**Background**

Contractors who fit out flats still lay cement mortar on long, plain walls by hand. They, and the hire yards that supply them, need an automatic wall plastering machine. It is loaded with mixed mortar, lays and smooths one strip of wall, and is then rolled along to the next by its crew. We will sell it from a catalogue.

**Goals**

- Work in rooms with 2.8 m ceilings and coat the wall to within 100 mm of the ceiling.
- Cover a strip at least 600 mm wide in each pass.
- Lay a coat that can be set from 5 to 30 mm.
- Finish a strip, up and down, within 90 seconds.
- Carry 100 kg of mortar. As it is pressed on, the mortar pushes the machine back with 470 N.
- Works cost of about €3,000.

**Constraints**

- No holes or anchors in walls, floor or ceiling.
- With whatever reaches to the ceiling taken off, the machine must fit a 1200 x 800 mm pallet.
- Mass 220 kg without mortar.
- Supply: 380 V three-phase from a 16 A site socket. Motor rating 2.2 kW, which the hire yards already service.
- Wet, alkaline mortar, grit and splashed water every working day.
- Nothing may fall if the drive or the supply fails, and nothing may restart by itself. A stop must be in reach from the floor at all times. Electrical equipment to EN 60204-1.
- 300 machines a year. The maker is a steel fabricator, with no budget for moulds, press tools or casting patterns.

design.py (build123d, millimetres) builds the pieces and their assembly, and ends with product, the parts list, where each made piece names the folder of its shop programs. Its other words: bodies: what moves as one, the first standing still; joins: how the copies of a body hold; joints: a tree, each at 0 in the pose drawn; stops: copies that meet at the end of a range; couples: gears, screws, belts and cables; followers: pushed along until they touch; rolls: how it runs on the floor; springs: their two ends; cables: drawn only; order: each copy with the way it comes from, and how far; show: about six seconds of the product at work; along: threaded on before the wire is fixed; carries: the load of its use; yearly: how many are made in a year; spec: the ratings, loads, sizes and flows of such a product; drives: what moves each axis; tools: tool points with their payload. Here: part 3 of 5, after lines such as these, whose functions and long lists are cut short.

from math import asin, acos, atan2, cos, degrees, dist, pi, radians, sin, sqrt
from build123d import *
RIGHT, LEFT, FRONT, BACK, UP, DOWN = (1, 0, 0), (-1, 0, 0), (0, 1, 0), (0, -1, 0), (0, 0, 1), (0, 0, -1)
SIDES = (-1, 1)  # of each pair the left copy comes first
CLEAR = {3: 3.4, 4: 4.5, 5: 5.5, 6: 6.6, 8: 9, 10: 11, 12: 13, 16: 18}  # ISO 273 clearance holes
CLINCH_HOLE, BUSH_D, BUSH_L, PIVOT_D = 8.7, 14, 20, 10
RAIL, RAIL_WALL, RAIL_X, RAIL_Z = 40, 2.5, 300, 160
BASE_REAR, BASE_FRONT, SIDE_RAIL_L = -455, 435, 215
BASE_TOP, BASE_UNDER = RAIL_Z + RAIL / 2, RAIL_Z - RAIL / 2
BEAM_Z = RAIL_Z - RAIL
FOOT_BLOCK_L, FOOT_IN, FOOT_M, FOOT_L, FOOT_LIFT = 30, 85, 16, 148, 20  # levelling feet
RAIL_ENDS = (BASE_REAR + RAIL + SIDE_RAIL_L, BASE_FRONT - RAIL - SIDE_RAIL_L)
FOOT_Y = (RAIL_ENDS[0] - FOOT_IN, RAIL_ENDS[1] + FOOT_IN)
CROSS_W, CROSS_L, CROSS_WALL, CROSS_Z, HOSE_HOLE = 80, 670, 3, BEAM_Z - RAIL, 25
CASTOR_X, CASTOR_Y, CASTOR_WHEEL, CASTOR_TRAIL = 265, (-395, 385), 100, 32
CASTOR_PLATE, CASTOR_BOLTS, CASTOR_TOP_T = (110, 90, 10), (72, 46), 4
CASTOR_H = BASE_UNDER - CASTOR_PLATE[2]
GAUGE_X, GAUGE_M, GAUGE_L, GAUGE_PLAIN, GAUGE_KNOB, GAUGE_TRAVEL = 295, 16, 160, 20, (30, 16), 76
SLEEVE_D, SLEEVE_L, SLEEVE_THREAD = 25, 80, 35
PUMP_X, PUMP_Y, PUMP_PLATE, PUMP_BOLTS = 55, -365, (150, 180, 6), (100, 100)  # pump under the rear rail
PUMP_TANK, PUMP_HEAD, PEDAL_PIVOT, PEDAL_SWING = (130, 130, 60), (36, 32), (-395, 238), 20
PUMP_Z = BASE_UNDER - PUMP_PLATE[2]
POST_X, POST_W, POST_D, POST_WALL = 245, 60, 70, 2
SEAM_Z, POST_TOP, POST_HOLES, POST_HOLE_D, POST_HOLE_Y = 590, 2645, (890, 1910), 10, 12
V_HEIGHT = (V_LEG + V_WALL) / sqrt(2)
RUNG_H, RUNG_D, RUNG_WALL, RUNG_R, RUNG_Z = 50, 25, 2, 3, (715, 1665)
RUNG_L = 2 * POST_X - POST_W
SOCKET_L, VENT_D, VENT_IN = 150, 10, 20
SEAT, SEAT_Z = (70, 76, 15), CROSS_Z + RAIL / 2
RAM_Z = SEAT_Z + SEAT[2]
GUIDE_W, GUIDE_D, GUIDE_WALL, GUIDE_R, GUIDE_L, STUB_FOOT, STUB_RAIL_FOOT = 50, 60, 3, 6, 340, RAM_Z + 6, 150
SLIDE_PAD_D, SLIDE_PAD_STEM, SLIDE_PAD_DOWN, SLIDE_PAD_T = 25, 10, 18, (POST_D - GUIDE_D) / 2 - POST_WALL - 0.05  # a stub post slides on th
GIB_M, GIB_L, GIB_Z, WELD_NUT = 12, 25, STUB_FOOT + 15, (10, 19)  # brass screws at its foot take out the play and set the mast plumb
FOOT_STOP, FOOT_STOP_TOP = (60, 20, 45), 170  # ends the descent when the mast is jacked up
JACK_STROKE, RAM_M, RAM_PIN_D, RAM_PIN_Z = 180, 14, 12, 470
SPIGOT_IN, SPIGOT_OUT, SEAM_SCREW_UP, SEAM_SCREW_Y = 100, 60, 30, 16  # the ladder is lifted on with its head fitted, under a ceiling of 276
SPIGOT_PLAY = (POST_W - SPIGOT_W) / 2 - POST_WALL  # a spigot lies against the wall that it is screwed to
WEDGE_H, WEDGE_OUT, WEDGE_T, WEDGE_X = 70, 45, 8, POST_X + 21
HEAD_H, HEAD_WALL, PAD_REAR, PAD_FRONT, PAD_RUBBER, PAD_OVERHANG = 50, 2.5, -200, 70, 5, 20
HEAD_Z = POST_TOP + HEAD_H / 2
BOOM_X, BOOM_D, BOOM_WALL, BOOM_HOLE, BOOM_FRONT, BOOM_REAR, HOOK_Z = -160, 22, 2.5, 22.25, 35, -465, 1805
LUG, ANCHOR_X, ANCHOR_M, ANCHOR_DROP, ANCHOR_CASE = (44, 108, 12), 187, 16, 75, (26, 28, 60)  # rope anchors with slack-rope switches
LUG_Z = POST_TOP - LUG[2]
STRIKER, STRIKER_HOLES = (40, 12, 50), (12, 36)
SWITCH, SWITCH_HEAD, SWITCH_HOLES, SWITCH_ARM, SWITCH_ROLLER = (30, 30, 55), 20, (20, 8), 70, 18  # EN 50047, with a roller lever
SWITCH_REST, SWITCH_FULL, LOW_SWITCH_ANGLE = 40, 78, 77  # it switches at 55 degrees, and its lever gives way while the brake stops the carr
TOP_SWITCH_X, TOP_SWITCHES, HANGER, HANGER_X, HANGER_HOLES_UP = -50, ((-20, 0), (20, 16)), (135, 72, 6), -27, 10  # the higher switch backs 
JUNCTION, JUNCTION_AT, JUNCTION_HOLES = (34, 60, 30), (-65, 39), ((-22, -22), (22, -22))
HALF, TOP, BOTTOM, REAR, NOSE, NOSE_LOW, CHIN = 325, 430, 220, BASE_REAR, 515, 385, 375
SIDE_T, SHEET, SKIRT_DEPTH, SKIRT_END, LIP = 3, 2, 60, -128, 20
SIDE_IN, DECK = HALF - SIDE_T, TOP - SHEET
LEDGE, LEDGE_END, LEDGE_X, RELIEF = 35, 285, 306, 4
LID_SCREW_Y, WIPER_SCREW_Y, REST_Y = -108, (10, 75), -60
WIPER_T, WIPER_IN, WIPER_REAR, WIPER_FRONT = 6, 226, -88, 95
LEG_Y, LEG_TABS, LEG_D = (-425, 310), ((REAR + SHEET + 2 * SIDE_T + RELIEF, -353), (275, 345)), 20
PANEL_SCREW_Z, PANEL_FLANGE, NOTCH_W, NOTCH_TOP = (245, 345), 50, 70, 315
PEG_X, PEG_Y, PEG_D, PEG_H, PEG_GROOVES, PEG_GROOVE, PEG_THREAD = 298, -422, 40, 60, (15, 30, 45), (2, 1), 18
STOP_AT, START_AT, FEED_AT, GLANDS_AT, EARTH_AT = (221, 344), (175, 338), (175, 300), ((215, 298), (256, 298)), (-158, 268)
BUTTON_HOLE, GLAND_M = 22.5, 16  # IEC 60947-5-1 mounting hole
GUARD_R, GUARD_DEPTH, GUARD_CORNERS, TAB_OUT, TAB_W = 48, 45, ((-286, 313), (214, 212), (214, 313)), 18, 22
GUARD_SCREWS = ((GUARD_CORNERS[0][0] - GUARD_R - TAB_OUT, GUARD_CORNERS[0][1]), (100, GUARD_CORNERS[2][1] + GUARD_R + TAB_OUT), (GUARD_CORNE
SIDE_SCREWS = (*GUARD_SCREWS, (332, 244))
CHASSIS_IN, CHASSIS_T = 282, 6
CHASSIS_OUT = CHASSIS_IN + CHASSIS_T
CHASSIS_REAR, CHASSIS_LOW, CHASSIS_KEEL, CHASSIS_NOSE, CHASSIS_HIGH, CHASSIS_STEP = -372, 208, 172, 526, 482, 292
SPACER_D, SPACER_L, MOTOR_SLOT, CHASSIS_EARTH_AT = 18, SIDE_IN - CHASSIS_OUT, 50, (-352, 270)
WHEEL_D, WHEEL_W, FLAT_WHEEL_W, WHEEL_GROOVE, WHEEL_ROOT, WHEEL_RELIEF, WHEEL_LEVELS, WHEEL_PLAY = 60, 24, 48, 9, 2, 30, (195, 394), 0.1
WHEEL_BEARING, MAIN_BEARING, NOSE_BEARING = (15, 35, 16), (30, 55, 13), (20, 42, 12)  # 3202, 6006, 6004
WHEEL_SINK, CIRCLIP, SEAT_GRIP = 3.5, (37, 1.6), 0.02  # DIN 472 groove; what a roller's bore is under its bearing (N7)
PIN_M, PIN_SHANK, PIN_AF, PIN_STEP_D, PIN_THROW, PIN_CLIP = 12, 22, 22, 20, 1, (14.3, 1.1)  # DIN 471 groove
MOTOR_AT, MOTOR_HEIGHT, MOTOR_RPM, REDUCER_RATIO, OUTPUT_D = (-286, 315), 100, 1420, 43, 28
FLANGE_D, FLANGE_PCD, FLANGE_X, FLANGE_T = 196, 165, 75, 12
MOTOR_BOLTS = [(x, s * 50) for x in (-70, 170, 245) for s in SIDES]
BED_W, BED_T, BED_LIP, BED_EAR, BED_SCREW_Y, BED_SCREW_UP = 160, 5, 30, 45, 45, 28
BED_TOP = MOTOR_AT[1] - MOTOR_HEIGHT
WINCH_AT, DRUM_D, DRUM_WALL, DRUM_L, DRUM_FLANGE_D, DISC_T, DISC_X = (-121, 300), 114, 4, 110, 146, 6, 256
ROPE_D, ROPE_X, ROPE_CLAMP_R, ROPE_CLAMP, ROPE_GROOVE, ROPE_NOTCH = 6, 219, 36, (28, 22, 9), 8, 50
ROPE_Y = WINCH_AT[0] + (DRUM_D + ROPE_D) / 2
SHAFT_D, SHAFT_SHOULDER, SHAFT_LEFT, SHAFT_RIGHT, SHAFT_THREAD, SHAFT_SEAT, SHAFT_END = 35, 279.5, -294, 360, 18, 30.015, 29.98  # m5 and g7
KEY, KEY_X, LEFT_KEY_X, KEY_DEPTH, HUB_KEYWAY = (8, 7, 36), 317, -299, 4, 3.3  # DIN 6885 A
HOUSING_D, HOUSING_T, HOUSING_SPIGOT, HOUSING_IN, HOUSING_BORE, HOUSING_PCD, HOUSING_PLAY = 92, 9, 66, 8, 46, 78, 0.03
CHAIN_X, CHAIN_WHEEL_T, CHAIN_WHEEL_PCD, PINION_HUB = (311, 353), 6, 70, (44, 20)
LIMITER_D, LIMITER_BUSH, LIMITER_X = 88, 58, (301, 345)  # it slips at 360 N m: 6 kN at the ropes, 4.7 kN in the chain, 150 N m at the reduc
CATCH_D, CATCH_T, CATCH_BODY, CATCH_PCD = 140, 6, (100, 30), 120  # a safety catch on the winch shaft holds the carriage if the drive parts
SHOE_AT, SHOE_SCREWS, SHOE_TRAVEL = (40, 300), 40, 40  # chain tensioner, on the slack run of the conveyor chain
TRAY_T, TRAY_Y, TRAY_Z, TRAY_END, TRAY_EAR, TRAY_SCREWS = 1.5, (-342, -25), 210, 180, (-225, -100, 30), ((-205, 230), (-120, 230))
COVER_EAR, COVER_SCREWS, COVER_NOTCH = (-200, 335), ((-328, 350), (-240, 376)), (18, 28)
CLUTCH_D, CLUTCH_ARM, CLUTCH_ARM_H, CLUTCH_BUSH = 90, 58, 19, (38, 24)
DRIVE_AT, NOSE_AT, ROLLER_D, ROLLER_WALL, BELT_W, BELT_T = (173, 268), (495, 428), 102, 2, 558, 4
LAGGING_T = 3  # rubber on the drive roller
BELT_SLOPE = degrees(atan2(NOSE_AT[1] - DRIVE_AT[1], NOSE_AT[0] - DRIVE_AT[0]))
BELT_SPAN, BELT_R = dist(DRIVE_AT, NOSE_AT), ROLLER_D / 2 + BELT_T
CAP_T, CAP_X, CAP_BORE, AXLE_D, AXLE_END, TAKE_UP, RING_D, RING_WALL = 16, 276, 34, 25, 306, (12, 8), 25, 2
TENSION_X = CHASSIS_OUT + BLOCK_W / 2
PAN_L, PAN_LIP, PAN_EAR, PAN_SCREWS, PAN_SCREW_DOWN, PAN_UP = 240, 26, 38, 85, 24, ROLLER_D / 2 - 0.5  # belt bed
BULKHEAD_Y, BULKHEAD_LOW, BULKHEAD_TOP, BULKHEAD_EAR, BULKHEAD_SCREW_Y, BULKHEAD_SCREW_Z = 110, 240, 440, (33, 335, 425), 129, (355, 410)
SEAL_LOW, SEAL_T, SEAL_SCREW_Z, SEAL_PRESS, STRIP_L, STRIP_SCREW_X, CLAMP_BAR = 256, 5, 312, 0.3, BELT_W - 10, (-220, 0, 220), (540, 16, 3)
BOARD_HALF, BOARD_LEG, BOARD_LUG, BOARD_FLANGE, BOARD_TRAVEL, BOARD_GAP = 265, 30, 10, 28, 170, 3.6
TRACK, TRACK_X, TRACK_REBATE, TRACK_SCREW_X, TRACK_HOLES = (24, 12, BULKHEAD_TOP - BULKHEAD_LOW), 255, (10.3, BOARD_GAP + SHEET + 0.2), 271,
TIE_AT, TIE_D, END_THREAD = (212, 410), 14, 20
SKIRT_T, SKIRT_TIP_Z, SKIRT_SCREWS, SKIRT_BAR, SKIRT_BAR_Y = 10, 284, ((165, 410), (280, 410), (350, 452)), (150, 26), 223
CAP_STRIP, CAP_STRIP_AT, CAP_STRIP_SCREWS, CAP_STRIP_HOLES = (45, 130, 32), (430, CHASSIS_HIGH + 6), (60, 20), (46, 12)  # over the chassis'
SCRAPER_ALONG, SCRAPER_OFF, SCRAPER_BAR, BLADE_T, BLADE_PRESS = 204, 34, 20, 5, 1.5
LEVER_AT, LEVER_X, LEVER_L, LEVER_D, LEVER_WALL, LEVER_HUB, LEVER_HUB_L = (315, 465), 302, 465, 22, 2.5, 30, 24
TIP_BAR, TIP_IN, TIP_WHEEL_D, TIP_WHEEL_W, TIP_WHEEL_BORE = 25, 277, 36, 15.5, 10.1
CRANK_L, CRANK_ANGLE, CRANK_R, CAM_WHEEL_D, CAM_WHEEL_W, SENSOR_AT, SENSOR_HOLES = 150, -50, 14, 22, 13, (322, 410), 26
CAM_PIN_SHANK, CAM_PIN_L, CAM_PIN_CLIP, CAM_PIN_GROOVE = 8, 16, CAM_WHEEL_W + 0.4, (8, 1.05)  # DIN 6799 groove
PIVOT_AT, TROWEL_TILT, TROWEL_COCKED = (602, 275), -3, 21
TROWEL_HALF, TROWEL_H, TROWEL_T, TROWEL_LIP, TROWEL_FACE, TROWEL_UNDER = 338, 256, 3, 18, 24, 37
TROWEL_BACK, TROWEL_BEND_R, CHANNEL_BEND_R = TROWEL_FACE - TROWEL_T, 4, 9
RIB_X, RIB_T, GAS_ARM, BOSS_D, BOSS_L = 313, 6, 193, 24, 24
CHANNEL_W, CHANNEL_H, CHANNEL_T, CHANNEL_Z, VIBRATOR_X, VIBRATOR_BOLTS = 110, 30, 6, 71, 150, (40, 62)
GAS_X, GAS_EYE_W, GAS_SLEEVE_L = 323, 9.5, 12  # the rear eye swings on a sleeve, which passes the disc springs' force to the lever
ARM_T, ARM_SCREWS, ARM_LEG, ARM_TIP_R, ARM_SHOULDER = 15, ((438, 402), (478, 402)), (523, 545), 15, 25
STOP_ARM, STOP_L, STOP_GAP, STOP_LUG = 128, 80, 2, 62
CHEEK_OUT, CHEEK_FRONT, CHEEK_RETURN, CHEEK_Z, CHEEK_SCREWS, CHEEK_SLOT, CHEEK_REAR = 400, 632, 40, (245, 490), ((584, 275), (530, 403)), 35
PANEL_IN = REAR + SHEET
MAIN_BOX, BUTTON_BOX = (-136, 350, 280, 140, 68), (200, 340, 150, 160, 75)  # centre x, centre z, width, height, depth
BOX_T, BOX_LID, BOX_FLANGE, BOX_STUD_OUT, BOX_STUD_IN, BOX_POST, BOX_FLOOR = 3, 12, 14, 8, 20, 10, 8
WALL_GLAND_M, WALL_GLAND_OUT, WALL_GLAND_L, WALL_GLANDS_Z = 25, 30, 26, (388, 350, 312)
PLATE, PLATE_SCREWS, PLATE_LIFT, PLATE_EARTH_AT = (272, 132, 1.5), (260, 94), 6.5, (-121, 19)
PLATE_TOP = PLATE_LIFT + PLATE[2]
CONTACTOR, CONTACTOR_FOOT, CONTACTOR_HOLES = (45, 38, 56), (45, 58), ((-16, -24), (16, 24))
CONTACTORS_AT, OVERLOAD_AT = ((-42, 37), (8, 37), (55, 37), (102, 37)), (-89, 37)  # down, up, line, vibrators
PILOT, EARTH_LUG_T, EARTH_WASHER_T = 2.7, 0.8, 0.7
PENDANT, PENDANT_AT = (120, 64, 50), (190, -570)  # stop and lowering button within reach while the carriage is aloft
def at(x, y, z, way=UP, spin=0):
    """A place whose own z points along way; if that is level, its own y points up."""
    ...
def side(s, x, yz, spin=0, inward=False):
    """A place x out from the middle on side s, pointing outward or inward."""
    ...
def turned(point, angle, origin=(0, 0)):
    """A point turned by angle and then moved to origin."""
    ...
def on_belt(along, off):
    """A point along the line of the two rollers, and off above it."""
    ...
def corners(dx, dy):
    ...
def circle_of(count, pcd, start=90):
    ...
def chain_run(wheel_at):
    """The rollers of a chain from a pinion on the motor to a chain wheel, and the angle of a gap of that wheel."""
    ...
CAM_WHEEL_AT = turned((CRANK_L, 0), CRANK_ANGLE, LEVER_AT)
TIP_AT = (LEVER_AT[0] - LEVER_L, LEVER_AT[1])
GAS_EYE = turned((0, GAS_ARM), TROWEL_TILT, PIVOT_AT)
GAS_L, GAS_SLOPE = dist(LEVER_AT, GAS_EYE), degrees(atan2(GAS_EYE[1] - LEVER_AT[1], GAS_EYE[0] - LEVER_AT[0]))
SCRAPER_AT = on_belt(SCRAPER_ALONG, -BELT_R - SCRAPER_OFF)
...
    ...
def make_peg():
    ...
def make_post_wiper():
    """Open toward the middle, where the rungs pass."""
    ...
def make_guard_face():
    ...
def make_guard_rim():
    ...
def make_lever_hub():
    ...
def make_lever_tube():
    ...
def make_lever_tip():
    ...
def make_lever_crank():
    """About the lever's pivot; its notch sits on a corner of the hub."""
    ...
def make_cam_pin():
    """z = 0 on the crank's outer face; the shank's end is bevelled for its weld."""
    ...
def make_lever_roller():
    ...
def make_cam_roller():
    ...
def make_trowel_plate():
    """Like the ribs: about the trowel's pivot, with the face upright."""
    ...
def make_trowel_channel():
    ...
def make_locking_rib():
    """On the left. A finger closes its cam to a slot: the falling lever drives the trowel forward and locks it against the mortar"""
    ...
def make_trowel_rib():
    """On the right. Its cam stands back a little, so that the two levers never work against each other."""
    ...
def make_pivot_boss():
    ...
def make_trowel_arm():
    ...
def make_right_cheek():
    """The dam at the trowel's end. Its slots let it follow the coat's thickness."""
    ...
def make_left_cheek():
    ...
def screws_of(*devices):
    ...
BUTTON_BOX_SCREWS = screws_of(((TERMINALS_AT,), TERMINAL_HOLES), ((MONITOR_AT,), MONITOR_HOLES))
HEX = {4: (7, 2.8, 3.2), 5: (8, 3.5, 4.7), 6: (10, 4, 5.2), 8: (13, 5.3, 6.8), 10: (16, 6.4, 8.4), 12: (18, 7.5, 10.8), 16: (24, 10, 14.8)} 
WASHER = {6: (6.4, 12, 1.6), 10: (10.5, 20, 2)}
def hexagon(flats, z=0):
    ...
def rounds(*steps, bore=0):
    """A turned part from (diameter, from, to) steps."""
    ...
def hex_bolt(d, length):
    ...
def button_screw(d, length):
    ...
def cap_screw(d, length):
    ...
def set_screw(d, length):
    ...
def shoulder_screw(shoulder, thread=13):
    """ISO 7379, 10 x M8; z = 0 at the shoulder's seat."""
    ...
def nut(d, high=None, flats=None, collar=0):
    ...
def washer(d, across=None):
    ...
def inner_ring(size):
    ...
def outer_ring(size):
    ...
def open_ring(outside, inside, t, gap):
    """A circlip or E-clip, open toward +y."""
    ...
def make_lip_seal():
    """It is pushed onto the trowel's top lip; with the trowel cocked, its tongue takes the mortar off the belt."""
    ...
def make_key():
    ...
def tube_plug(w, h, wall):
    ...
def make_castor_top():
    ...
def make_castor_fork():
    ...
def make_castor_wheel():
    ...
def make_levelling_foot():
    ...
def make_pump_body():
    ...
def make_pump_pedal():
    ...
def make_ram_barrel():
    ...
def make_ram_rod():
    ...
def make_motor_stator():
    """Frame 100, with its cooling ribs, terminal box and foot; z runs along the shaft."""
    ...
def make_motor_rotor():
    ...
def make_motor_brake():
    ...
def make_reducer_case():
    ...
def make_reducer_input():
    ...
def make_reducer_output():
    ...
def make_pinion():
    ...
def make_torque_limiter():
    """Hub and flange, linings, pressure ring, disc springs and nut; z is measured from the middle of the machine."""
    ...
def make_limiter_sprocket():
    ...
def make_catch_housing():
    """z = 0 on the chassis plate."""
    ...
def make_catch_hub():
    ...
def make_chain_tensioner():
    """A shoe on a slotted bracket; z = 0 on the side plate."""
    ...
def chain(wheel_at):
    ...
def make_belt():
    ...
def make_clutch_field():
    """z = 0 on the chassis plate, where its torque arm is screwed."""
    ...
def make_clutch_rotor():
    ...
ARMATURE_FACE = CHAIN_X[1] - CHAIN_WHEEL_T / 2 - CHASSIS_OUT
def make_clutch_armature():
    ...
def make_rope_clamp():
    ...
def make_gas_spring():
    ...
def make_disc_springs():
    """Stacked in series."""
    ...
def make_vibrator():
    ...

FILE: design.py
def make_limit_switch():
    """Its back at z = 0; its head lies toward -y."""
    w, d, h = SWITCH
    with BuildPart() as switch:
        Box(w, h, d, align=(Align.CENTER, Align.MIN, Align.MIN))
        Box(w, SWITCH_HEAD, d, align=(Align.CENTER, Align.MAX, Align.MIN))
        with Locations((0, -SWITCH_HEAD / 2, d)):
            Hole(4.05, 20)
        with Locations(*[(s * SWITCH_HOLES[0] / 2, SWITCH_HOLES[1]) for s in SIDES]):
            Hole(CLEAR[4] / 2)
    return switch.part


def make_switch_lever():
    d = SWITCH[1]
    with BuildPart() as lever:
        with BuildSketch(Plane.XY.offset(d + 0.2)):
            add(loop_outline((0, -SWITCH_ARM), 5, (0, 0), 7))
        extrude(amount=3.5)
        add(rounds((8, d - 19.8, d + 1)))
        with Locations((0, -SWITCH_ARM, 0)):
            add(rounds((SWITCH_ROLLER, d - 7, d + 0.2)))
    return lever.part


def make_lever_sensor():
    with BuildPart() as sensor:
        Box(SENSOR_HOLES + 10, 12, 4, align=ON_END)
        Box(16, 22, 9, align=ON_END)
        with Locations(*[(s * SENSOR_HOLES / 2, 0) for s in SIDES]):
            Hole(CLEAR[4] / 2)
    return sensor.part


def device(base, body, holes):
    """A housing on a foot of 3 mm."""
    with BuildPart() as housing:
        Box(*base, 3, align=ON_END)
        Box(*body, align=ON_END)
        with Locations(*holes):
            Hole(2)
    return housing.part


def make_junction_box():
    with BuildPart() as box:
        Box(*JUNCTION, align=ON_END)
        fillet(box.edges().filter_by(Axis.Z), 4)
        with Locations((0, JUNCTION_HOLES[0][1])):
            Box(JUNCTION[0] + 20, 12, 3, align=ON_END)
        with Locations(*JUNCTION_HOLES):
            Hole(CLEAR[4] / 2)
    return box.part


def make_reversing_contactor():
    """Two contactors, each on its own foot, and their interlock."""
    apart = CONTACTORS_AT[1][0] - CONTACTORS_AT[0][0]
    with BuildPart() as pair:
        with Locations((0, 0), (apart, 0)):
            add(device(CONTACTOR_FOOT, CONTACTOR, CONTACTOR_HOLES))
        with Locations((apart / 2, 0)):
            Box(apart - CONTACTOR[0], 30, CONTACTOR[2] - 6, align=ON_END)
    return pair.part


def lid_screws(box):
    return corners(box[2] - 2 * BOX_T - BOX_POST + 2, box[3] - 2 * BOX_T - BOX_POST + 2)


def box_shell(box, depth):
    """Floor, walls and corner posts of an enclosure or of its lid."""
    w, h = box[2:4]
    with BuildPart() as shell:
        with BuildSketch():
            RectangleRounded(w, h, 5)
        extrude(amount=depth)
        with BuildSketch(Plane.XY.offset(BOX_T)):
            Rectangle(w - 2 * BOX_T, h - 2 * BOX_T)
            with Locations(*corners(w - 2 * BOX_T, h - 2 * BOX_T)):
                RectangleRounded(2 * BOX_POST - 1, 2 * BOX_POST - 1, 2, mode=Mode.SUBTRACT)
        extrude(amount=depth, mode=Mode.SUBTRACT)
    return shell.part


def enclosure(box, bosses, boss_top, glands, floor_holes=()):
    """Flanged at both ends; z = 0 on the rear panel. A gland is given by its end wall and its height."""
    x, z, w, h, depth = box
    with BuildPart() as base:
        add(box_shell(box, depth - BOX_LID))
        Box(w + 2 * BOX_FLANGE, h - 2 * BOX_POST, BOX_T, align=ON_END)
        with Locations(*corners(w + 2 * BOX_STUD_OUT, h - 2 * BOX_STUD_IN)):
            Hole(CLEAR[4] / 2)
        with Locations((0, 0, depth - BOX_LID)), Locations(*lid_screws(box)):
            Hole(4 / 2, 12)
        with Locations(*bosses):
            Cylinder(4, boss_top, align=ON_END)
        with Locations((0, 0, boss_top)), Locations(*bosses):
            Hole(PILOT / 2, boss_top - 0.8)
        with Locations(*[at(s * w / 2, up - z, WALL_GLAND_OUT, (s, 0, 0)) for s, up in glands]):
            Hole(WALL_GLAND_M / 2 + 0.25, BOX_T)
        for d, places in floor_holes:
            with Locations(*[(x - u, v - z) for u, v in places]):
                Hole(d / 2)
    return base.part


def make_electrical_box():
    return enclosure(MAIN_BOX, corners(*PLATE_SCREWS), PLATE_LIFT, [(-1, z) for z in WALL_GLANDS_Z])


def make_button_box():
    """Bedded on sealant round the buttons and glands, which pass through its floor."""
    return enclosure(BUTTON_BOX, BUTTON_BOX_SCREWS, BOX_FLOOR, [(1, WALL_GLANDS_Z[0])], ((BUTTON_HOLE, (STOP_AT, START_AT, FEED_AT)), (GLAND_M + 0.5, GLANDS_AT)))


def box_lid(box):
    with BuildPart() as lid:
        add(box_shell(box, BOX_LID))
        with Locations(at(0, 0, 0, DOWN)), Locations(*lid_screws(box)):
            CounterBoreHole(CLEAR[4] / 2, 4.25, 4)
    return lid.part


def wall_gland(holes):
    """Its insert has a hole for each cable. Its own x points forward on the main box, and to the rear on the button box."""
    with BuildPart() as gland:
        add(rounds((WALL_GLAND_M, -10, 0), (28, 5, WALL_GLAND_L)))
        extrude(hexagon(30), 5)
        for y, z, d in holes:
            with Locations((y, z)):
                Hole(d / 2)
    return gland.part


def make_pendant():
    length, _, height = PENDANT
    with BuildPart() as pendant:
        Box(*PENDANT, align=ON_END)
        fillet(pendant.edges().filter_by(Axis.Z), 8)
        with Locations((length / 4, 0, height)):
            add(rounds((24, 0, 16), (40, 16, 28)))
        with Locations((-length / 4, 0, height)):
            add(rounds((29, 0, 10), (22, 10, 13)))
        with Locations(at(0, 0, height / 2, RIGHT)):
            Cylinder(10, length + 40)
    return pendant.part


def make_stop_button():
    with BuildPart() as button:
        add(rounds((22, -14, 0), (30, 0, 12), (20, 12, 22), (40, 22, 36)))
        fillet(button.edges().sort_by(Axis.Z)[-1], 8)
    return button.part


def make_conveyor_switch():
    with BuildPart() as switch:
        add(rounds((22, -14, 0), (29, 0, 11)))
        Box(7, 24, 24, align=ON_END)
    return switch.part


def contact_block(w, h, depth):
    with BuildPart() as block:
        Box(w, h, depth, align=ON_END)
        Hole(11, 14)
    return block.part


def make_gland():
    with BuildPart() as gland:
        add(rounds((GLAND_M, -12, 0), (15, 3.5, 5.5), (21, 5.5, 20), (16, 20, 25)))
        extrude(hexagon(19), 3.5)
        Hole(5.2)
    return gland.part


def make_mains_plug():
    with BuildPart() as plug:
        revolve(half_section((0, 0), (9, 0), (18, -18), (18, -58), (12, -70), (0, -70)), Axis.Z)
    return plug.part


def make_snap_hook():
    with BuildPart() as hook:
        with BuildSketch(Plane.XZ):
            add(loop_outline((0, -14), 14, (0, -66), 28))
            add(loop_outline((0, -14), 8, (0, -66), 22), mode=Mode.SUBTRACT)
        extrude(amount=3, both=True)
        fillet([e for face in hook.faces().filter_by(Axis.Y) for e in face.edges()], 2.5)
    return hook.part


# ---------------------------------------------------------------- places

CASTORS = [(s * CASTOR_X, y) for y in CASTOR_Y for s in SIDES]
FEET = [(s * RAIL_X, y) for y in FOOT_Y for s in SIDES]
SLEEVE_END = BASE_FRONT + SLEEVE_L
TROWEL = Pos(0, *PIVOT_AT) * Rot(TROWEL_TILT, 0, 0)
CHANNEL = TROWEL * at(0, TROWEL_BACK - CHANNEL_H, CHANNEL_Z, BACK)
PAN = Pos(0, *on_belt(BELT_SPAN / 2, PAN_UP)) * Rot(BELT_SLOPE, 0, 0)
SCRAPER = Pos(0, *SCRAPER_AT) * Rot(BELT_SLOPE, 0, 0)
MOTOR = at(0, *MOTOR_AT, RIGHT)
WINCH = at(0, *WINCH_AT, RIGHT)
DRIVE = at(0, *DRIVE_AT, RIGHT)
CLUTCH = DRIVE * Pos(0, 0, CHASSIS_OUT)
WINCH_PHASE, DRIVE_PHASE = Rot(0, 0, chain_run(WINCH_AT)[1]), Rot(0, 0, chain_run(DRIVE_AT)[1])
MAIN_ROOM, BUTTON_ROOM = (at(box[0], PANEL_IN, box[1], FRONT) for box in (MAIN_BOX, BUTTON_BOX))
BOXES = ((MAIN_ROOM, MAIN_BOX), (BUTTON_ROOM, BUTTON_BOX))
WALL_GLANDS = [*[at(MAIN_BOX[0] + MAIN_BOX[2] / 2, PANEL_IN + WALL_GLAND_OUT, z, RIGHT) for z in WALL_GLANDS_Z], at(BUTTON_BOX[0] - BUTTON_BOX[2] / 2, PANEL_IN + WALL_GLAND_OUT, WALL_GLANDS_Z[0], LEFT)]
TOP_SWITCH = at(TOP_SWITCH_X, -HEAD_H / 2 - HANGER[2], TOP_SWITCH_Z, BACK)
SWITCHES = [*[TOP_SWITCH * Pos(*xy) for xy in TOP_SWITCHES], side(-1, CHASSIS_OUT, LOW_SWITCH_AT)]
SWITCH_LEVERS = [place * Pos(0, -SWITCH_HEAD / 2) * Rot(0, 0, angle) for place, angle in zip(SWITCHES, (-SWITCH_REST, SWITCH_REST, -LOW_SWITCH_ANGLE))]
CRANK_OUT = LEVER_X + RIB_T / 2
GUIDES = [(s, yz) for yz in WHEELS_AT for s in SIDES]  # four V rollers, then four flat ones
MAIN_SEATS = [(1, WINCH_AT), (-1, DRIVE_AT), (1, DRIVE_AT)]
STOP_WAY = (0, *turned((-1, 0), TROWEL_COCKED))
GAS_WAY = (0, *turned((1, 0), GAS_SLOPE))
PLUG_AT, HOOK_AT = (205, -525, 190), (BOOM_X, BOOM_REAR - 15, HOOK_Z)
WHEEL_FACE = POST_X - WHEEL_W / 2
CATCH = side(-1, CHASSIS_OUT, WINCH_AT)
GIBS = [(s, way, half) for s in SIDES for way, half in ((FRONT, POST_D / 2), (BACK, POST_D / 2), ((-s, 0, 0), POST_W / 2))]  # three on the left, then three on the right
GIB_SEATS = [at(s * POST_X, 0, GIB_Z, way) * Pos(0, 0, half) for s, way, half in GIBS]
PAD_WAYS = (FRONT, BACK, RIGHT, LEFT)
LEVER_STACK = LEVER_X + LEVER_HUB_L / 2 + WASHER[10][2] + GAS_SLEEVE_L


def on_panel(xz, inside=False):
    return at(xz[0], PANEL_IN if inside else REAR, xz[1], FRONT if inside else BACK)


def on_box_floor(xz):
    return on_panel(xz, True) * Pos(0, 0, BOX_T)


EARTH_STUD = on_panel(EARTH_AT, True) * Pos(0, 0, EARTH_WASHER_T)
PLATE_EARTH = MAIN_ROOM * Pos(*PLATE_EARTH_AT, PLATE_TOP)
EARTH_LUGS = [*[EARTH_STUD * Pos(0, 0, HEX[6][2] + k * EARTH_LUG_T) * Rot(0, 0, angle) for k, angle in enumerate((190, -10))], side(-1, CHASSIS_OUT, CHASSIS_EARTH_AT, 10),
              PLATE_EARTH * Rot(0, 0, 90)]


if __name__ == "__main__":
    def each(part, places):
        return [place * part for place in places]

    def pair(part, x, *places, inward=False):
        """Copies on both sides, left before right at each place."""
        return [side(s, x, yz, inward=inward) * part for yz in places for s in SIDES]

    bush, clinch_nut = rounds((BUSH_D + 0.04, -BUSH_L / 2, BUSH_L / 2), bore=PIVOT_D), rounds((CLINCH_HOLE, -0.9, 0), (11, 0, 4), bore=6)
    large_washer, washer_t = washer(6, 18), WASHER[6][2]
    assembly = Compound(children=[
        # base
        at(-CROSS_L / 2, 0, CROSS_Z, RIGHT) * make_cross_beam(),  # Cross beam-1
        *each(make_centre_beam(), [at(s * RAIL_X, FOOT_Y[0] + FOOT_BLOCK_L / 2, BEAM_Z, FRONT) for s in SIDES]),  # Centre beam
        *each(make_foot_block(), [at(x, y, BEAM_Z, FRONT) for x, y in FEET]),  # Foot block
        *each(make_side_rail(), [at(s * RAIL_X, y, RAIL_Z, way) for y, way in zip(RAIL_ENDS, (BACK, FRONT)) for s in SIDES]),  # Side rail
        *each(make_end_rail(), [at(-RAIL_X - RAIL / 2, y, RAIL_Z, RIGHT) for y in (BASE_REAR + RAIL / 2, BASE_FRONT - RAIL / 2)]),  # End rail
        *each(make_castor_plate(), [Pos(x, y, CASTOR_H) for x, y in CASTORS]),  # Castor plate
        *each(make_jack_seat(), [Pos(s * POST_X, 0, SEAT_Z) for s in SIDES]),  # Jack seat
        *each(make_guide_tube(), [Pos(s * POST_X, 0, RAM_Z) for s in SIDES]),  # Guide tube
        *each(make_slide_pad(), [at(s * POST_X, 0, RAM_Z + GUIDE_L - SLIDE_PAD_DOWN, way) * Pos(0, 0, (GUIDE_W if way[0] else GUIDE_D) / 2) for s in SIDES for way in PAD_WAYS]),  # Slide pad
        Pos(PUMP_X, PUMP_Y, PUMP_Z) * make_pump_plate(),  # Pump plate-1
        *each(make_thickness_sleeve(), [at(s * GAUGE_X, BASE_FRONT, RAIL_Z, FRONT) for s in SIDES]),  # Thickness sleeve
        *each(make_thickness_screw(), [at(s * GAUGE_X, BASE_FRONT + 5 + GAUGE_L, RAIL_Z, FRONT) for s in SIDES]),  # Thickness screw
        *each(nut(16), [at(s * GAUGE_X, SLEEVE_END, RAIL_Z, FRONT) for s in SIDES]),  # Thickness lock nut
        *each(tube_plug(RAIL, RAIL, RAIL_WALL), [*[side(s, RAIL_X + RAIL / 2, (y, RAIL_Z)) for y in (BASE_REAR + RAIL / 2, BASE_FRONT - RAIL / 2) for s in SIDES], *[at(s * RAIL_X, y, RAIL_Z, way) for y, way in zip(RAIL_ENDS, (FRONT, BACK)) for s in SIDES]]),  # Rail plug
        *pair(tube_plug(CROSS_W, RAIL, CROSS_WALL), CROSS_L / 2, (0, CROSS_Z)),  # Beam plug
        *each(make_castor_top(), [Pos(x, y, CASTOR_H) for x, y in CASTORS]),  # Castor top
        *each(make_castor_fork(), [Pos(x, y, CASTOR_H) for x, y in CASTORS]),  # Castor fork
        *each(make_castor_wheel(), [at(x, y - CASTOR_TRAIL, CASTOR_WHEEL / 2, RIGHT) for x, y in CASTORS]),  # Castor wheel
        *each(hex_bolt(8, 12), [at(x + u, y + v, CASTOR_H - CASTOR_TOP_T, DOWN) for x, y in CASTORS for u, v in corners(*CASTOR_BOLTS)]),  # Castor bolt, thread lock
        *each(make_levelling_foot(), [Pos(x, y, FOOT_LIFT) for x, y in FEET]),  # Levelling foot
        *each(nut(16), [at(x, y, BEAM_Z - RAIL / 2, DOWN) for x, y in FEET]),  # Foot lock nut
        Pos(PUMP_X, PUMP_Y, PUMP_Z) * make_pump_body(),  # Foot pump-1
        Pos(PUMP_X, *PEDAL_PIVOT) * make_pump_pedal(),  # Pump pedal-1
        *each(hex_bolt(8, 16), [Pos(PUMP_X + u, PUMP_Y + 15 + v, BASE_UNDER) for u, v in corners(*PUMP_BOLTS)]),  # Pump bolt, thread lock
        *each(make_ram_barrel(), [Pos(s * POST_X, 0, RAM_Z) for s in SIDES]),  # Ram barrel
        # mast
        *each(make_ram_rod(), [Pos(s * POST_X, 0, RAM_Z) for s in SIDES]),  # Ram rod
        *pair(rounds((RAM_PIN_D + 0.08, 0, POST_W), bore=7), POST_X - POST_W / 2, (0, RAM_PIN_Z)),  # Ram pin
        *each(make_stub_post(), [Pos(s * POST_X, 0, STUB_FOOT) for s in SIDES]),  # Stub post
        *pair(make_foot_stop(), POST_X + POST_W / 2, (0, FOOT_STOP_TOP - FOOT_STOP[1] / 2)),  # Foot stop
        *each(nut(GIB_M, *WELD_NUT), GIB_SEATS),  # Gib nut
        *each(set_screw(GIB_M, GIB_L), [seat * Pos(0, 0, GIB_L - (POST_D - GUIDE_D) / 2 + 0.02) for seat in GIB_SEATS]),  # Gib screw
        *each(nut(GIB_M, 6), [seat * Pos(0, 0, WELD_NUT[0]) for seat in GIB_SEATS]),  # Gib lock nut
        *each(make_stub_v_rail(), [at(s * POST_X, -POST_D / 2 - V_HEIGHT, STUB_RAIL_FOOT, spin=45) for s in SIDES]),  # Stub V rail
        *each(make_spigot(), [Pos(s * (POST_X - SPIGOT_PLAY), 0, SEAM_Z - SPIGOT_IN) for s in SIDES]),  # Spigot
        *each(make_post(), [Pos(s * POST_X, 0, SEAM_Z) for s in SIDES]),  # Post
        *each(make_v_rail(), [at(s * POST_X, -POST_D / 2 - V_HEIGHT, SEAM_Z, spin=45) for s in SIDES]),  # V rail
        *each(make_rung(), [at(-RUNG_L / 2, 0, z, RIGHT) for z in RUNG_Z]),  # Rung
        Pos(RUNG_L / 2 - RAIL / 2, (RAIL - RUNG_D) / 2, RUNG_Z[1] - RUNG_H / 2 - SOCKET_L) * make_rung_socket(),  # Rung socket-1
        *each(make_trip_wedge(), [Pos(s * WEDGE_X, -POST_D / 2, POST_TOP - WEDGE_H) for s in SIDES]),  # Trip wedge
        *pair(button_screw(6, 8), POST_X - POST_W / 2, *[(s * SEAM_SCREW_Y, SEAM_Z + SEAM_SCREW_UP) for s in SIDES], inward=True),  # Seam screw
        *each(make_head_pad(), [at(s * POST_X, PAD_REAR, HEAD_Z, FRONT) for s in SIDES]),  # Head pad
        at(-RUNG_L / 2, 0, HEAD_Z, RIGHT) * make_head_beam(),  # Head beam-1
        *each(make_head_spigot(), [Pos(s * (POST_X + SPIGOT_PLAY), 0, POST_TOP - SPIGOT_IN) for s in SIDES]),  # Head spigot
        *each(make_ceiling_rubber(), [Pos(s * POST_X, (PAD_REAR - PAD_OVERHANG + PAD_FRONT) / 2, POST_TOP + HEAD_H) for s in SIDES]),  # Ceiling rubber
        *each(tube_plug(POST_W, HEAD_H, HEAD_WALL), [at(s * POST_X, y, HEAD_Z, way) for y, way in ((PAD_REAR, BACK), (PAD_FRONT, FRONT)) for s in SIDES]),  # Pad plug
        at(BOOM_X, BOOM_REAR, HEAD_Z, FRONT) * make_cable_boom(),  # Cable boom-1
        *each(rounds((BOOM_D, 0, 2), (BOOM_D - 2 * BOOM_WALL + 0.08, -8, 0), bore=10.4), [at(BOOM_X, y, HEAD_Z, way) for y, way in ((BOOM_REAR, BACK), (BOOM_FRONT, FRONT))]),  # Boom bush
        *each(make_rope_lug(), [Pos(s * ANCHOR_X, HEAD_H / 2, LUG_Z) for s in SIDES]),  # Rope lug
        *each(rounds((13, -ANCHOR_DROP, -25), (ANCHOR_M, -25, ANCHOR_CASE[1]), ANCHOR_CASE), [Pos(s * ANCHOR_X, ROPE_Y, LUG_Z) for s in SIDES]),  # Rope terminal
        *each(nut(ANCHOR_M, 8), [at(s * ANCHOR_X, ROPE_Y, z, way) for z, way in ((LUG_Z + LUG[2], UP), (LUG_Z, DOWN)) for s in SIDES]),  # Rope nut
        *each(make_striker(), [at(s * (POST_X + POST_W / 2 + STRIKER[1] / 2), 0, STRIKER_Z, spin=90) for s in SIDES]),  # Striker
        *pair(button_screw(6, 20), POST_X + POST_W / 2 + STRIKER[1], *[(0, STRIKER_Z + up) for up in STRIKER_HOLES]),  # Striker screw
        TOP_SWITCH * make_switch_hanger(),  # Switch hanger-1
        TOP_SWITCH * Pos(*JUNCTION_AT) * make_junction_box(),  # Junction box-1
        *each(button_screw(4, 8), [TOP_SWITCH * Pos(*xy, 3) for xy in screws_of(((JUNCTION_AT,), JUNCTION_HOLES))]),  # Junction box screw
        *each(make_limit_switch(), SWITCHES),  # Limit switch
        *each(make_switch_lever(), SWITCH_LEVERS),  # Switch lever
        *each(cap_screw(4, 35), [place * Pos(s * SWITCH_HOLES[0] / 2, SWITCH_HOLES[1], SWITCH[1]) for place in SWITCHES for s in SIDES]),  # Switch screw
        at(*HOOK_AT, spin=-20) * make_snap_hook(),  # Snap hook-1
        # chassis and guide rollers
        *each(make_chassis_plate(), [Pos(s * (CHASSIS_IN + CHASSIS_T / 2), 0, 0) for s in SIDES]),  # Chassis plate
        *pair(make_side_spacer(), CHASSIS_OUT, *SIDE_SCREWS),  # Side spacer
        *pair(make_arm_spacer(), CHASSIS_OUT, *ARM_SCREWS),  # Arm spacer
        *each(make_screw_block(), [at(s * TENSION_X, CHASSIS_NOSE, NOSE_AT[1], FRONT) for s in SIDES]),  # Screw block
        Pos(0, MOTOR_AT[0], BED_TOP) * make_motor_bed(),  # Motor bed-1
        *pair(hex_bolt(8, 20), CHASSIS_OUT, *BED_SCREWS_AT),  # Bed bolt, thread lock
        *pair(nut(8), CHASSIS_IN - BED_T, *BED_SCREWS_AT, inward=True),  # Bed nut

        *each(make_guide_pin(), [side(s, CHASSIS_IN, (y, z + PIN_THROW), -90, inward=True) for s, (y, z) in GUIDES]),  # Guide pin
        *each(nut(12, collar=3.6), [side(s, CHASSIS_OUT, (y, z + PIN_THROW)) for s, (y, z) in GUIDES]),  # Guide nut
        *each(make_v_roller(), [side(s, WHEEL_FACE, yz) for s, yz in GUIDES[:4]]),  # V roller
        *each(make_flat_roller(), [side(s, WHEEL_FACE, yz) for s, yz in GUIDES[4:]]),  # Flat roller
        *pair(inner_ring(WHEEL_BEARING), WHEEL_FACE + WHEEL_SINK, *WHEELS_AT),  # Guide bearing inner ring
        *pair(outer_ring(WHEEL_BEARING), WHEEL_FACE + WHEEL_SINK, *WHEELS_AT),  # Guide bearing outer ring
        *pair(open_ring(CIRCLIP[0], 31, 1.5, 6), WHEEL_FACE + WHEEL_SINK - 0.05, *WHEELS_AT, inward=True),  # Guide circlip
        *pair(open_ring(19, PIN_CLIP[0], 1, 2), WHEEL_FACE + WHEEL_SINK - 0.05, *WHEELS_AT, inward=True),  # Guide clip
        # lift drive
        MOTOR * make_motor_stator(),  # Motor stator-1
        MOTOR * make_motor_rotor(),  # Motor rotor-1
        MOTOR * Pos(0, 0, -175) * make_motor_brake(),  # Motor brake-1
        MOTOR * make_reducer_case(),  # Reducer case-1
        MOTOR * make_reducer_input(),  # Reducer input-1
        MOTOR * make_reducer_output(),  # Reducer output-1
        *each(cap_screw(8, 25), [MOTOR * Pos(u, v, FLANGE_X + FLANGE_T) for u, v in circle_of(4, FLANGE_PCD, 45)]),  # Flange screw
        *each(washer(10), [at(x, MOTOR_AT[0] + y, BED_TOP - BED_T, DOWN) for x, y in MOTOR_BOLTS]),  # Motor washer
        *each(hex_bolt(10, 20), [at(x, MOTOR_AT[0] + y, BED_TOP - BED_T - WASHER[10][2], DOWN) for x, y in MOTOR_BOLTS]),  # Motor bolt, thread lock
        *each(make_pinion(), [MOTOR * Pos(0, 0, x) for x in CHAIN_X]),  # Pinion
        *each(rounds((6, -8, 0)), [MOTOR * at(0, OUTPUT_D / 2 + 8, x - 13, FRONT) for x in CHAIN_X]),  # Pinion set screw
        Pos(CHAIN_X[0], 0, 0) * chain(WINCH_AT),  # Winch chain-1
        Pos(CHAIN_X[1], 0, 0) * chain(DRIVE_AT),  # Conveyor chain-1
        WINCH * make_winch_shaft(),  # Winch shaft-1
        DRIVE * make_shaft(),  # Shaft-1
        *each(make_key(), [place * Pos(MAIN_BEARING[0] / 2 - KEY_DEPTH, 0, x) for place, x in ((WINCH, KEY_X), (DRIVE, KEY_X), (WINCH, LEFT_KEY_X))]),  # Shaft key
        *each(make_bearing_housing(), [side(s, CHASSIS_OUT, yz) for s, yz in MAIN_SEATS]),  # Bearing housing
        *each(inner_ring(MAIN_BEARING), [side(s, SHAFT_SHOULDER, yz) for s, yz in MAIN_SEATS]),  # Shaft bearing inner ring
        *each(outer_ring(MAIN_BEARING), [side(s, SHAFT_SHOULDER, yz) for s, yz in MAIN_SEATS]),  # Shaft bearing outer ring
        *each(button_screw(6, 16), [side(s, CHASSIS_OUT + HOUSING_T, yz) * Pos(u, v) for s, yz in MAIN_SEATS for u, v in circle_of(3, HOUSING_PCD)]),  # Housing screw
        CATCH * make_catch_housing(),  # Safety catch-1
        CATCH * Rot(0, 0, 180) * make_catch_hub(),  # Catch hub-1
        *each(cap_screw(8, 12), [side(-1, CHASSIS_OUT + CATCH_T, yz) for yz in CATCH_SCREWS_AT]),  # Catch screw, thread lock
        *pair(make_winch_drum(), DISC_X - DRUM_L, WINCH_AT),  # Winch drum
        *each(make_drum_flange(), [side(s, x, WINCH_AT) for x in (DISC_X - DRUM_L - DISC_T, DISC_X) for s in SIDES]),  # Drum flange
        *pair(rounds((DRUM_D + 2 * ROPE_D, 0, DISC_X - ROPE_X - ROPE_D / 2), bore=DRUM_D), ROPE_X + ROPE_D / 2, WINCH_AT),  # Rope turns
        *each(make_rope_clamp(), [side(s, DISC_X + DISC_T, WINCH_AT) * Pos(ROPE_CLAMP_R, 0) for s in SIDES]),  # Rope clamp
        *each(hex_bolt(6, 16), [side(s, DISC_X + DISC_T + ROPE_CLAMP[2], WINCH_AT) * Pos(ROPE_CLAMP_R, 0) for s in SIDES]),  # Rope clamp screw, thread lock
        WINCH * make_torque_limiter(),  # Torque limiter-1
        WINCH * WINCH_PHASE * Pos(0, 0, CHAIN_X[0]) * make_limiter_sprocket(),  # Limiter sprocket-1
        DRIVE * DRIVE_PHASE * Pos(0, 0, CHAIN_X[1] - CHAIN_WHEEL_T / 2) * make_chain_wheel(),  # Chain wheel-1
        side(1, HALF, SHOE_AT) * make_chain_tensioner(),  # Chain tensioner-1
        *each(button_screw(6, 10), [side(1, HALF + 3, yz) for yz in SHOE_SCREWS_AT]),  # Tensioner screw, thread lock
        *each(clinch_nut, [side(1, SIDE_IN, yz, inward=True) for yz in SHOE_SCREWS_AT]),  # Tensioner nut
        Pos(CHASSIS_OUT, 0, 0) * make_chain_tray(),  # Chain tray-1
        Pos(CHASSIS_OUT, 0, 0) * make_chain_cover(),  # Chain cover-1
        *each(button_screw(6, 8), [side(1, CHASSIS_OUT + TRAY_T, yz) for yz in (*TRAY_SCREWS, *COVER_SCREWS)]),  # Tray screw, thread lock
        # conveyor
        CLUTCH * make_clutch_field(),  # Clutch field-1
        CLUTCH * make_clutch_rotor(),  # Clutch rotor-1
        CLUTCH * DRIVE_PHASE * make_clutch_armature(),  # Clutch armature-1
        CLUTCH * Pos(0, 0, 47.4) * rounds((CLUTCH_BUSH[0] + 0.04, 0, CLUTCH_BUSH[1]), bore=MAIN_BEARING[0] + 0.06),  # Clutch bush-1
        side(1, CHASSIS_OUT + CLUTCH_ARM_H, CLUTCH_SCREW_AT) * cap_screw(6, 25),  # Clutch arm screw-1
        *each(button_screw(6, 16), [CLUTCH * DRIVE_PHASE * Pos(u, v, ARMATURE_FACE + CHAIN_WHEEL_T) for u, v in circle_of(4, CHAIN_WHEEL_PCD)]),  # Chain wheel screw, thread lock
        *each(rounds((40, 0, 3), bore=8.4), [WINCH * Pos(0, 0, LIMITER_X[1]), DRIVE * Pos(0, 0, SHAFT_RIGHT)]),  # Shaft end washer
        *each(button_screw(8, 16), [WINCH * Pos(0, 0, LIMITER_X[1] + 3), DRIVE * Pos(0, 0, SHAFT_RIGHT + 3)]),  # Shaft end screw, thread lock
        DRIVE * make_drive_tube(),  # Drive tube-1
        DRIVE * rounds((ROLLER_D, -BELT_W / 2, BELT_W / 2), bore=ROLLER_D - 2 * LAGGING_T),  # Roller lagging-1
        at(0, *NOSE_AT, RIGHT) * make_roller_tube(),  # Roller tube-1
        *pair(make_roller_disc(), DISC_X, DRIVE_AT),  # Roller disc
        *pair(make_roller_cap(), CAP_X, NOSE_AT),  # Roller cap
        at(0, *NOSE_AT, RIGHT) * make_nose_axle(),  # Nose axle-1
        *pair(inner_ring(NOSE_BEARING), CAP_X - NOSE_BEARING[2], NOSE_AT),  # Nose bearing inner ring
        *pair(outer_ring(NOSE_BEARING), CAP_X - NOSE_BEARING[2], NOSE_AT),  # Nose bearing outer ring
        *pair(make_axle_ring(), CAP_X + 0.5, NOSE_AT),  # Axle ring
        *each(hex_bolt(8, 45), [at(s * TENSION_X, CHASSIS_NOSE, NOSE_AT[1], FRONT, 90) for s in SIDES]),  # Belt tension screw, thread lock
        make_belt(),  # Conveyor belt-1
        PAN * make_belt_bed(),  # Belt bed-1
        *pair(clinch_nut, CHASSIS_IN - SIDE_T, *PAN_SCREWS_AT, inward=True),  # Belt bed nut
        *pair(button_screw(6, 16), CHASSIS_OUT, *PAN_SCREWS_AT),  # Belt bed screw
        Pos(0, BULKHEAD_Y, 0) * make_bulkhead(),  # Bulkhead-1
        *pair(clinch_nut, CHASSIS_IN - SIDE_T, *BULKHEAD_SCREWS_AT, inward=True),  # Bulkhead nut
        *pair(button_screw(6, 16), CHASSIS_OUT, *BULKHEAD_SCREWS_AT),  # Bulkhead screw
        at(0, BULKHEAD_Y + SIDE_T, SEAL_LOW, FRONT) * make_rear_seal(),  # Rear seal-1
        *each(make_clamp_bar(), [place * Pos(0, -CLAMP_BAR[1] / 2) for place in (at(0, BULKHEAD_Y + SIDE_T + SEAL_T, SEAL_SCREW_Z, FRONT), SCRAPER * at(0, SCRAPER_BAR / 2 + BLADE_T, 0, FRONT))]),  # Clamp bar
        *each(rounds((6, 0, 20)), [at(x, BULKHEAD_Y, SEAL_SCREW_Z, FRONT) for x in STRIP_SCREW_X]),  # Seal stud
        *each(nut(6, collar=1.8), [at(x, BULKHEAD_Y + SIDE_T + SEAL_T + CLAMP_BAR[2], SEAL_SCREW_Z, FRONT) for x in STRIP_SCREW_X]),  # Seal nut
        Pos(0, BULKHEAD_Y - BOARD_GAP - SHEET, 0) * make_hopper_board(),  # Hopper board-1
        at(0, BULKHEAD_Y, BULKHEAD_TOP - 15, BACK) * make_board_brake_strip(),  # Board brake strip-1
        *each(make_board_track(), [Pos(-TRACK_X, BULKHEAD_Y, BULKHEAD_LOW) * Rot(0, 0, 180), Pos(TRACK_X, BULKHEAD_Y, BULKHEAD_TOP) * Rot(180, 0, 0)]),  # Board track
        *each(button_screw(5, 20), [at(s * TRACK_SCREW_X, BULKHEAD_Y - TRACK[1], BULKHEAD_LOW + up, BACK) for up in TRACK_HOLES for s in SIDES]),  # Track screw, thread lock
        *each(nut(5), [at(s * TRACK_SCREW_X, BULKHEAD_Y + SIDE_T, BULKHEAD_LOW + up, FRONT, 90) for up in TRACK_HOLES for s in SIDES]),  # Track nut
        *each(make_belt_skirt(), [Pos(s * (CHASSIS_IN - SKIRT_T / 2), 0, 0) for s in SIDES]),  # Belt skirt
        *each(make_skirt_bar(), [Pos(s * (CHASSIS_IN - SKIRT_T - SHEET / 2), 0, 0) for s in SIDES]),  # Skirt bar
        *pair(large_washer, CHASSIS_IN - SKIRT_T, SKIRT_SCREWS[2], inward=True),  # Skirt washer
        *each(button_screw(6, 20), [side(s, CHASSIS_IN - SKIRT_T - t, yz, inward=True) for yz, t in zip(SKIRT_SCREWS, (SHEET, SHEET, washer_t)) for s in SIDES]),  # Skirt screw, thread lock
        *each(make_cap_strip(), [at(s * CHASSIS_OUT, *CAP_STRIP_AT, spin=90 - 90 * s) for s in SIDES]),  # Cap strip
        *pair(button_screw(6, 8), CHASSIS_OUT + SHEET, *CAP_STRIP_SCREWS_AT),  # Cap strip screw, thread lock
        at(0, *TIE_AT, RIGHT) * make_tie_rod(),  # Tie rod-1
        SCRAPER * at(0, 0, 0, RIGHT) * make_scraper_bar(),  # Scraper bar-1
        SCRAPER * at(0, SCRAPER_BAR / 2, -SCRAPER_BAR / 2, FRONT) * make_scraper_blade(),  # Scraper blade-1
        *each(button_screw(6, 16), [SCRAPER * at(x, SCRAPER_BAR / 2 + BLADE_T + CLAMP_BAR[2], 0, FRONT) for x in STRIP_SCREW_X]),  # Scraper screw, thread lock
        *pair(hex_bolt(8, 20), CHASSIS_OUT, TIE_AT, SCRAPER_AT),  # Cross bar bolt
        # levers and trowel
        *pair(make_lever_hub(), LEVER_X, LEVER_AT),  # Lever hub
        *pair(bush, LEVER_X, LEVER_AT),  # Lever bush
        *each(make_lever_tube(), [at(s * LEVER_X, LEVER_AT[0] - LEVER_HUB / 2, LEVER_AT[1], BACK) for s in SIDES]),  # Lever tube
        *pair(make_lever_tip(), TIP_IN, TIP_AT),  # Lever tip
        *each(make_lever_crank(), [Pos(s * LEVER_X, *LEVER_AT) for s in SIDES]),  # Lever crank
        *pair(make_lever_roller(), TIP_IN - 0.25, TIP_AT, inward=True),  # Lever roller
        *pair(shoulder_screw(16), TIP_IN, TIP_AT, inward=True),  # Lever roller screw
        *pair(make_cam_pin(), CRANK_OUT, CAM_WHEEL_AT),  # Cam pin
        *pair(make_cam_roller(), CRANK_OUT + 0.2, CAM_WHEEL_AT),  # Cam roller
        *pair(open_ring(16, CAM_PIN_GROOVE[0], 1, 7), CRANK_OUT + CAM_PIN_CLIP + 0.025, CAM_WHEEL_AT),  # Cam clip
        *pair(shoulder_screw(50), CHASSIS_OUT, LEVER_AT),  # Lever pivot screw
        *pair(nut(8), CHASSIS_IN, LEVER_AT, inward=True),  # Lever pivot nut
        *each(washer(10), [side(s, x, LEVER_AT) for x in (CHASSIS_OUT, LEVER_X + LEVER_HUB_L / 2) for s in SIDES]),  # Friction washer
        *pair(rounds((20, 0, 2), (BUSH_D, 2, GAS_SLEEVE_L), bore=PIVOT_D), LEVER_STACK - GAS_SLEEVE_L, LEVER_AT),  # Gas spring sleeve
        *pair(washer(10), LEVER_STACK, LEVER_AT),  # Lever washer
        *pair(make_disc_springs(), LEVER_STACK + WASHER[10][2], LEVER_AT),  # Lever disc spring
        *pair(make_lever_sensor(), CHASSIS_OUT, SENSOR_AT),  # Lever sensor
        *pair(button_screw(4, 8), CHASSIS_OUT + 4, *SENSOR_SCREWS),  # Sensor screw
        *each(make_gas_spring(), [at(s * GAS_X, *LEVER_AT, GAS_WAY) for s in SIDES]),  # Gas spring
        *pair(shoulder_screw(12), RIB_X + RIB_T / 2, GAS_EYE),  # Gas spring screw
        *pair(nut(8), RIB_X - RIB_T / 2, GAS_EYE, inward=True),  # Gas spring nut
        TROWEL * make_trowel_plate(),  # Trowel plate-1
        TROWEL * make_lip_seal(),  # Lip seal-1
        CHANNEL * make_trowel_channel(),  # Trowel channel-1
        TROWEL * Pos(-RIB_X, 0, 0) * make_locking_rib(),  # Locking rib-1
        TROWEL * Pos(RIB_X, 0, 0) * make_trowel_rib(),  # Trowel rib-1
        *pair(make_pivot_boss(), HALF - 0.5 - BOSS_L / 2, PIVOT_AT),  # Pivot boss
        *pair(bush, HALF - 0.5 - BOSS_L / 2, PIVOT_AT),  # Trowel bush
        *pair(shoulder_screw(25), HALF, PIVOT_AT, inward=True),  # Trowel pivot screw
        *each(make_vibrator(), [CHANNEL * Pos(s * VIBRATOR_X, 0, 0) for s in SIDES]),  # Vibrator
        *each(cap_screw(6, 16), [CHANNEL * Pos(s * VIBRATOR_X + u, v, 8) for s in SIDES for u, v in corners(*VIBRATOR_BOLTS)]),  # Vibrator screw, thread lock
        *each(make_trowel_arm(), [Pos(s * (HALF + ARM_T / 2), 0, 0) for s in SIDES]),  # Trowel arm
        *pair(shoulder_screw(ARM_SHOULDER), HALF + ARM_T - ARM_SHOULDER, *ARM_SCREWS),  # Arm screw, thread lock
        *each(hex_bolt(8, STOP_L), [at(s * (HALF + ARM_T / 2), *on_stop_line(STOP_GAP + STOP_L), STOP_WAY, 90) for s in SIDES]),  # Trowel stop screw
        *each(nut(8), [at(s * (HALF + ARM_T / 2), *on_stop_line(STOP_LUG), STOP_WAY, 90) for s in SIDES]),  # Stop lock nut
        Pos(-HALF - ARM_T, 0, 0) * make_left_cheek(),  # Left cheek-1
        Pos(HALF + ARM_T, 0, 0) * make_right_cheek(),  # Right cheek-1
        *pair(washer(6), HALF + ARM_T + TROWEL_T, *CHEEK_SCREWS),  # Cheek washer
        *pair(button_screw(6, 16), HALF + ARM_T + TROWEL_T + washer_t, *CHEEK_SCREWS),  # Cheek screw
        # covers
        Pos(-HALF, 0, 0) * make_left_side_plate(),  # Left side plate-1
        Pos(HALF, 0, 0) * make_right_side_plate(),  # Right side plate-1
        *each(button_screw(8, 16), [side(s, HALF + SHEET * (s > 0 and yz in GUARD_SCREWS), yz) for yz in SIDE_SCREWS for s in SIDES]),  # Side screw
        *each(clinch_nut, [at(s * LEDGE_X, y, DECK - SIDE_T, DOWN) for y in (LID_SCREW_Y, REST_Y, *WIPER_SCREW_Y) for s in SIDES]),  # Ledge nut
        *each(clinch_nut, [at(s * LEDGE_X, REAR + SHEET + SIDE_T, z, FRONT) for z in PANEL_SCREW_Z for s in SIDES]),  # Panel nut
        *each(rounds((LEG_D, BASE_TOP - BOTTOM, 0), (6, 0, 18)), [Pos(s * LEDGE_X, y, BOTTOM) for y in LEG_Y for s in SIDES]),  # Carriage buffer
        *each(nut(6), [Pos(s * LEDGE_X, y, BOTTOM + SIDE_T) for y in LEG_Y for s in SIDES]),  # Buffer nut
        *each(make_post_wiper(), [Pos(0, 0, DECK + WIPER_T / 2) * Rot(0, angle, 0) for angle in (180, 0)]),  # Post wiper
        *each(large_washer, [Pos(s * LEDGE_X, y, DECK + WIPER_T) for y in WIPER_SCREW_Y for s in SIDES]),  # Wiper washer
        *each(button_screw(6, 16), [Pos(s * LEDGE_X, y, DECK + WIPER_T + washer_t) for y in WIPER_SCREW_Y for s in SIDES]),  # Wiper screw, thread lock
        *each(rounds((6, -18, 0), (LEG_D, 0, LEVER_AT[1] - LEVER_D / 2 - DECK - WIPER_T)), [Pos(s * LEDGE_X, REST_Y, DECK + WIPER_T) for s in SIDES]),  # Lever rest
        Pos(0, 0, TOP) * make_lid(),  # Lid-1
        *each(button_screw(6, 10), [Pos(s * LEDGE_X, LID_SCREW_Y, TOP) for s in SIDES]),  # Lid screw
        *each(make_peg(), [Pos(s * PEG_X, PEG_Y, TOP) for s in SIDES]),  # Peg
        *each(rounds((6, 0, 16)), [Pos(s * PEG_X, PEG_Y, DECK - SHEET) for s in SIDES]),  # Peg stud
        Pos(HALF, 0, 0) * make_guard_rim(),  # Guard rim-1
        Pos(HALF + GUARD_DEPTH, 0, 0) * make_guard_face(),  # Guard face-1
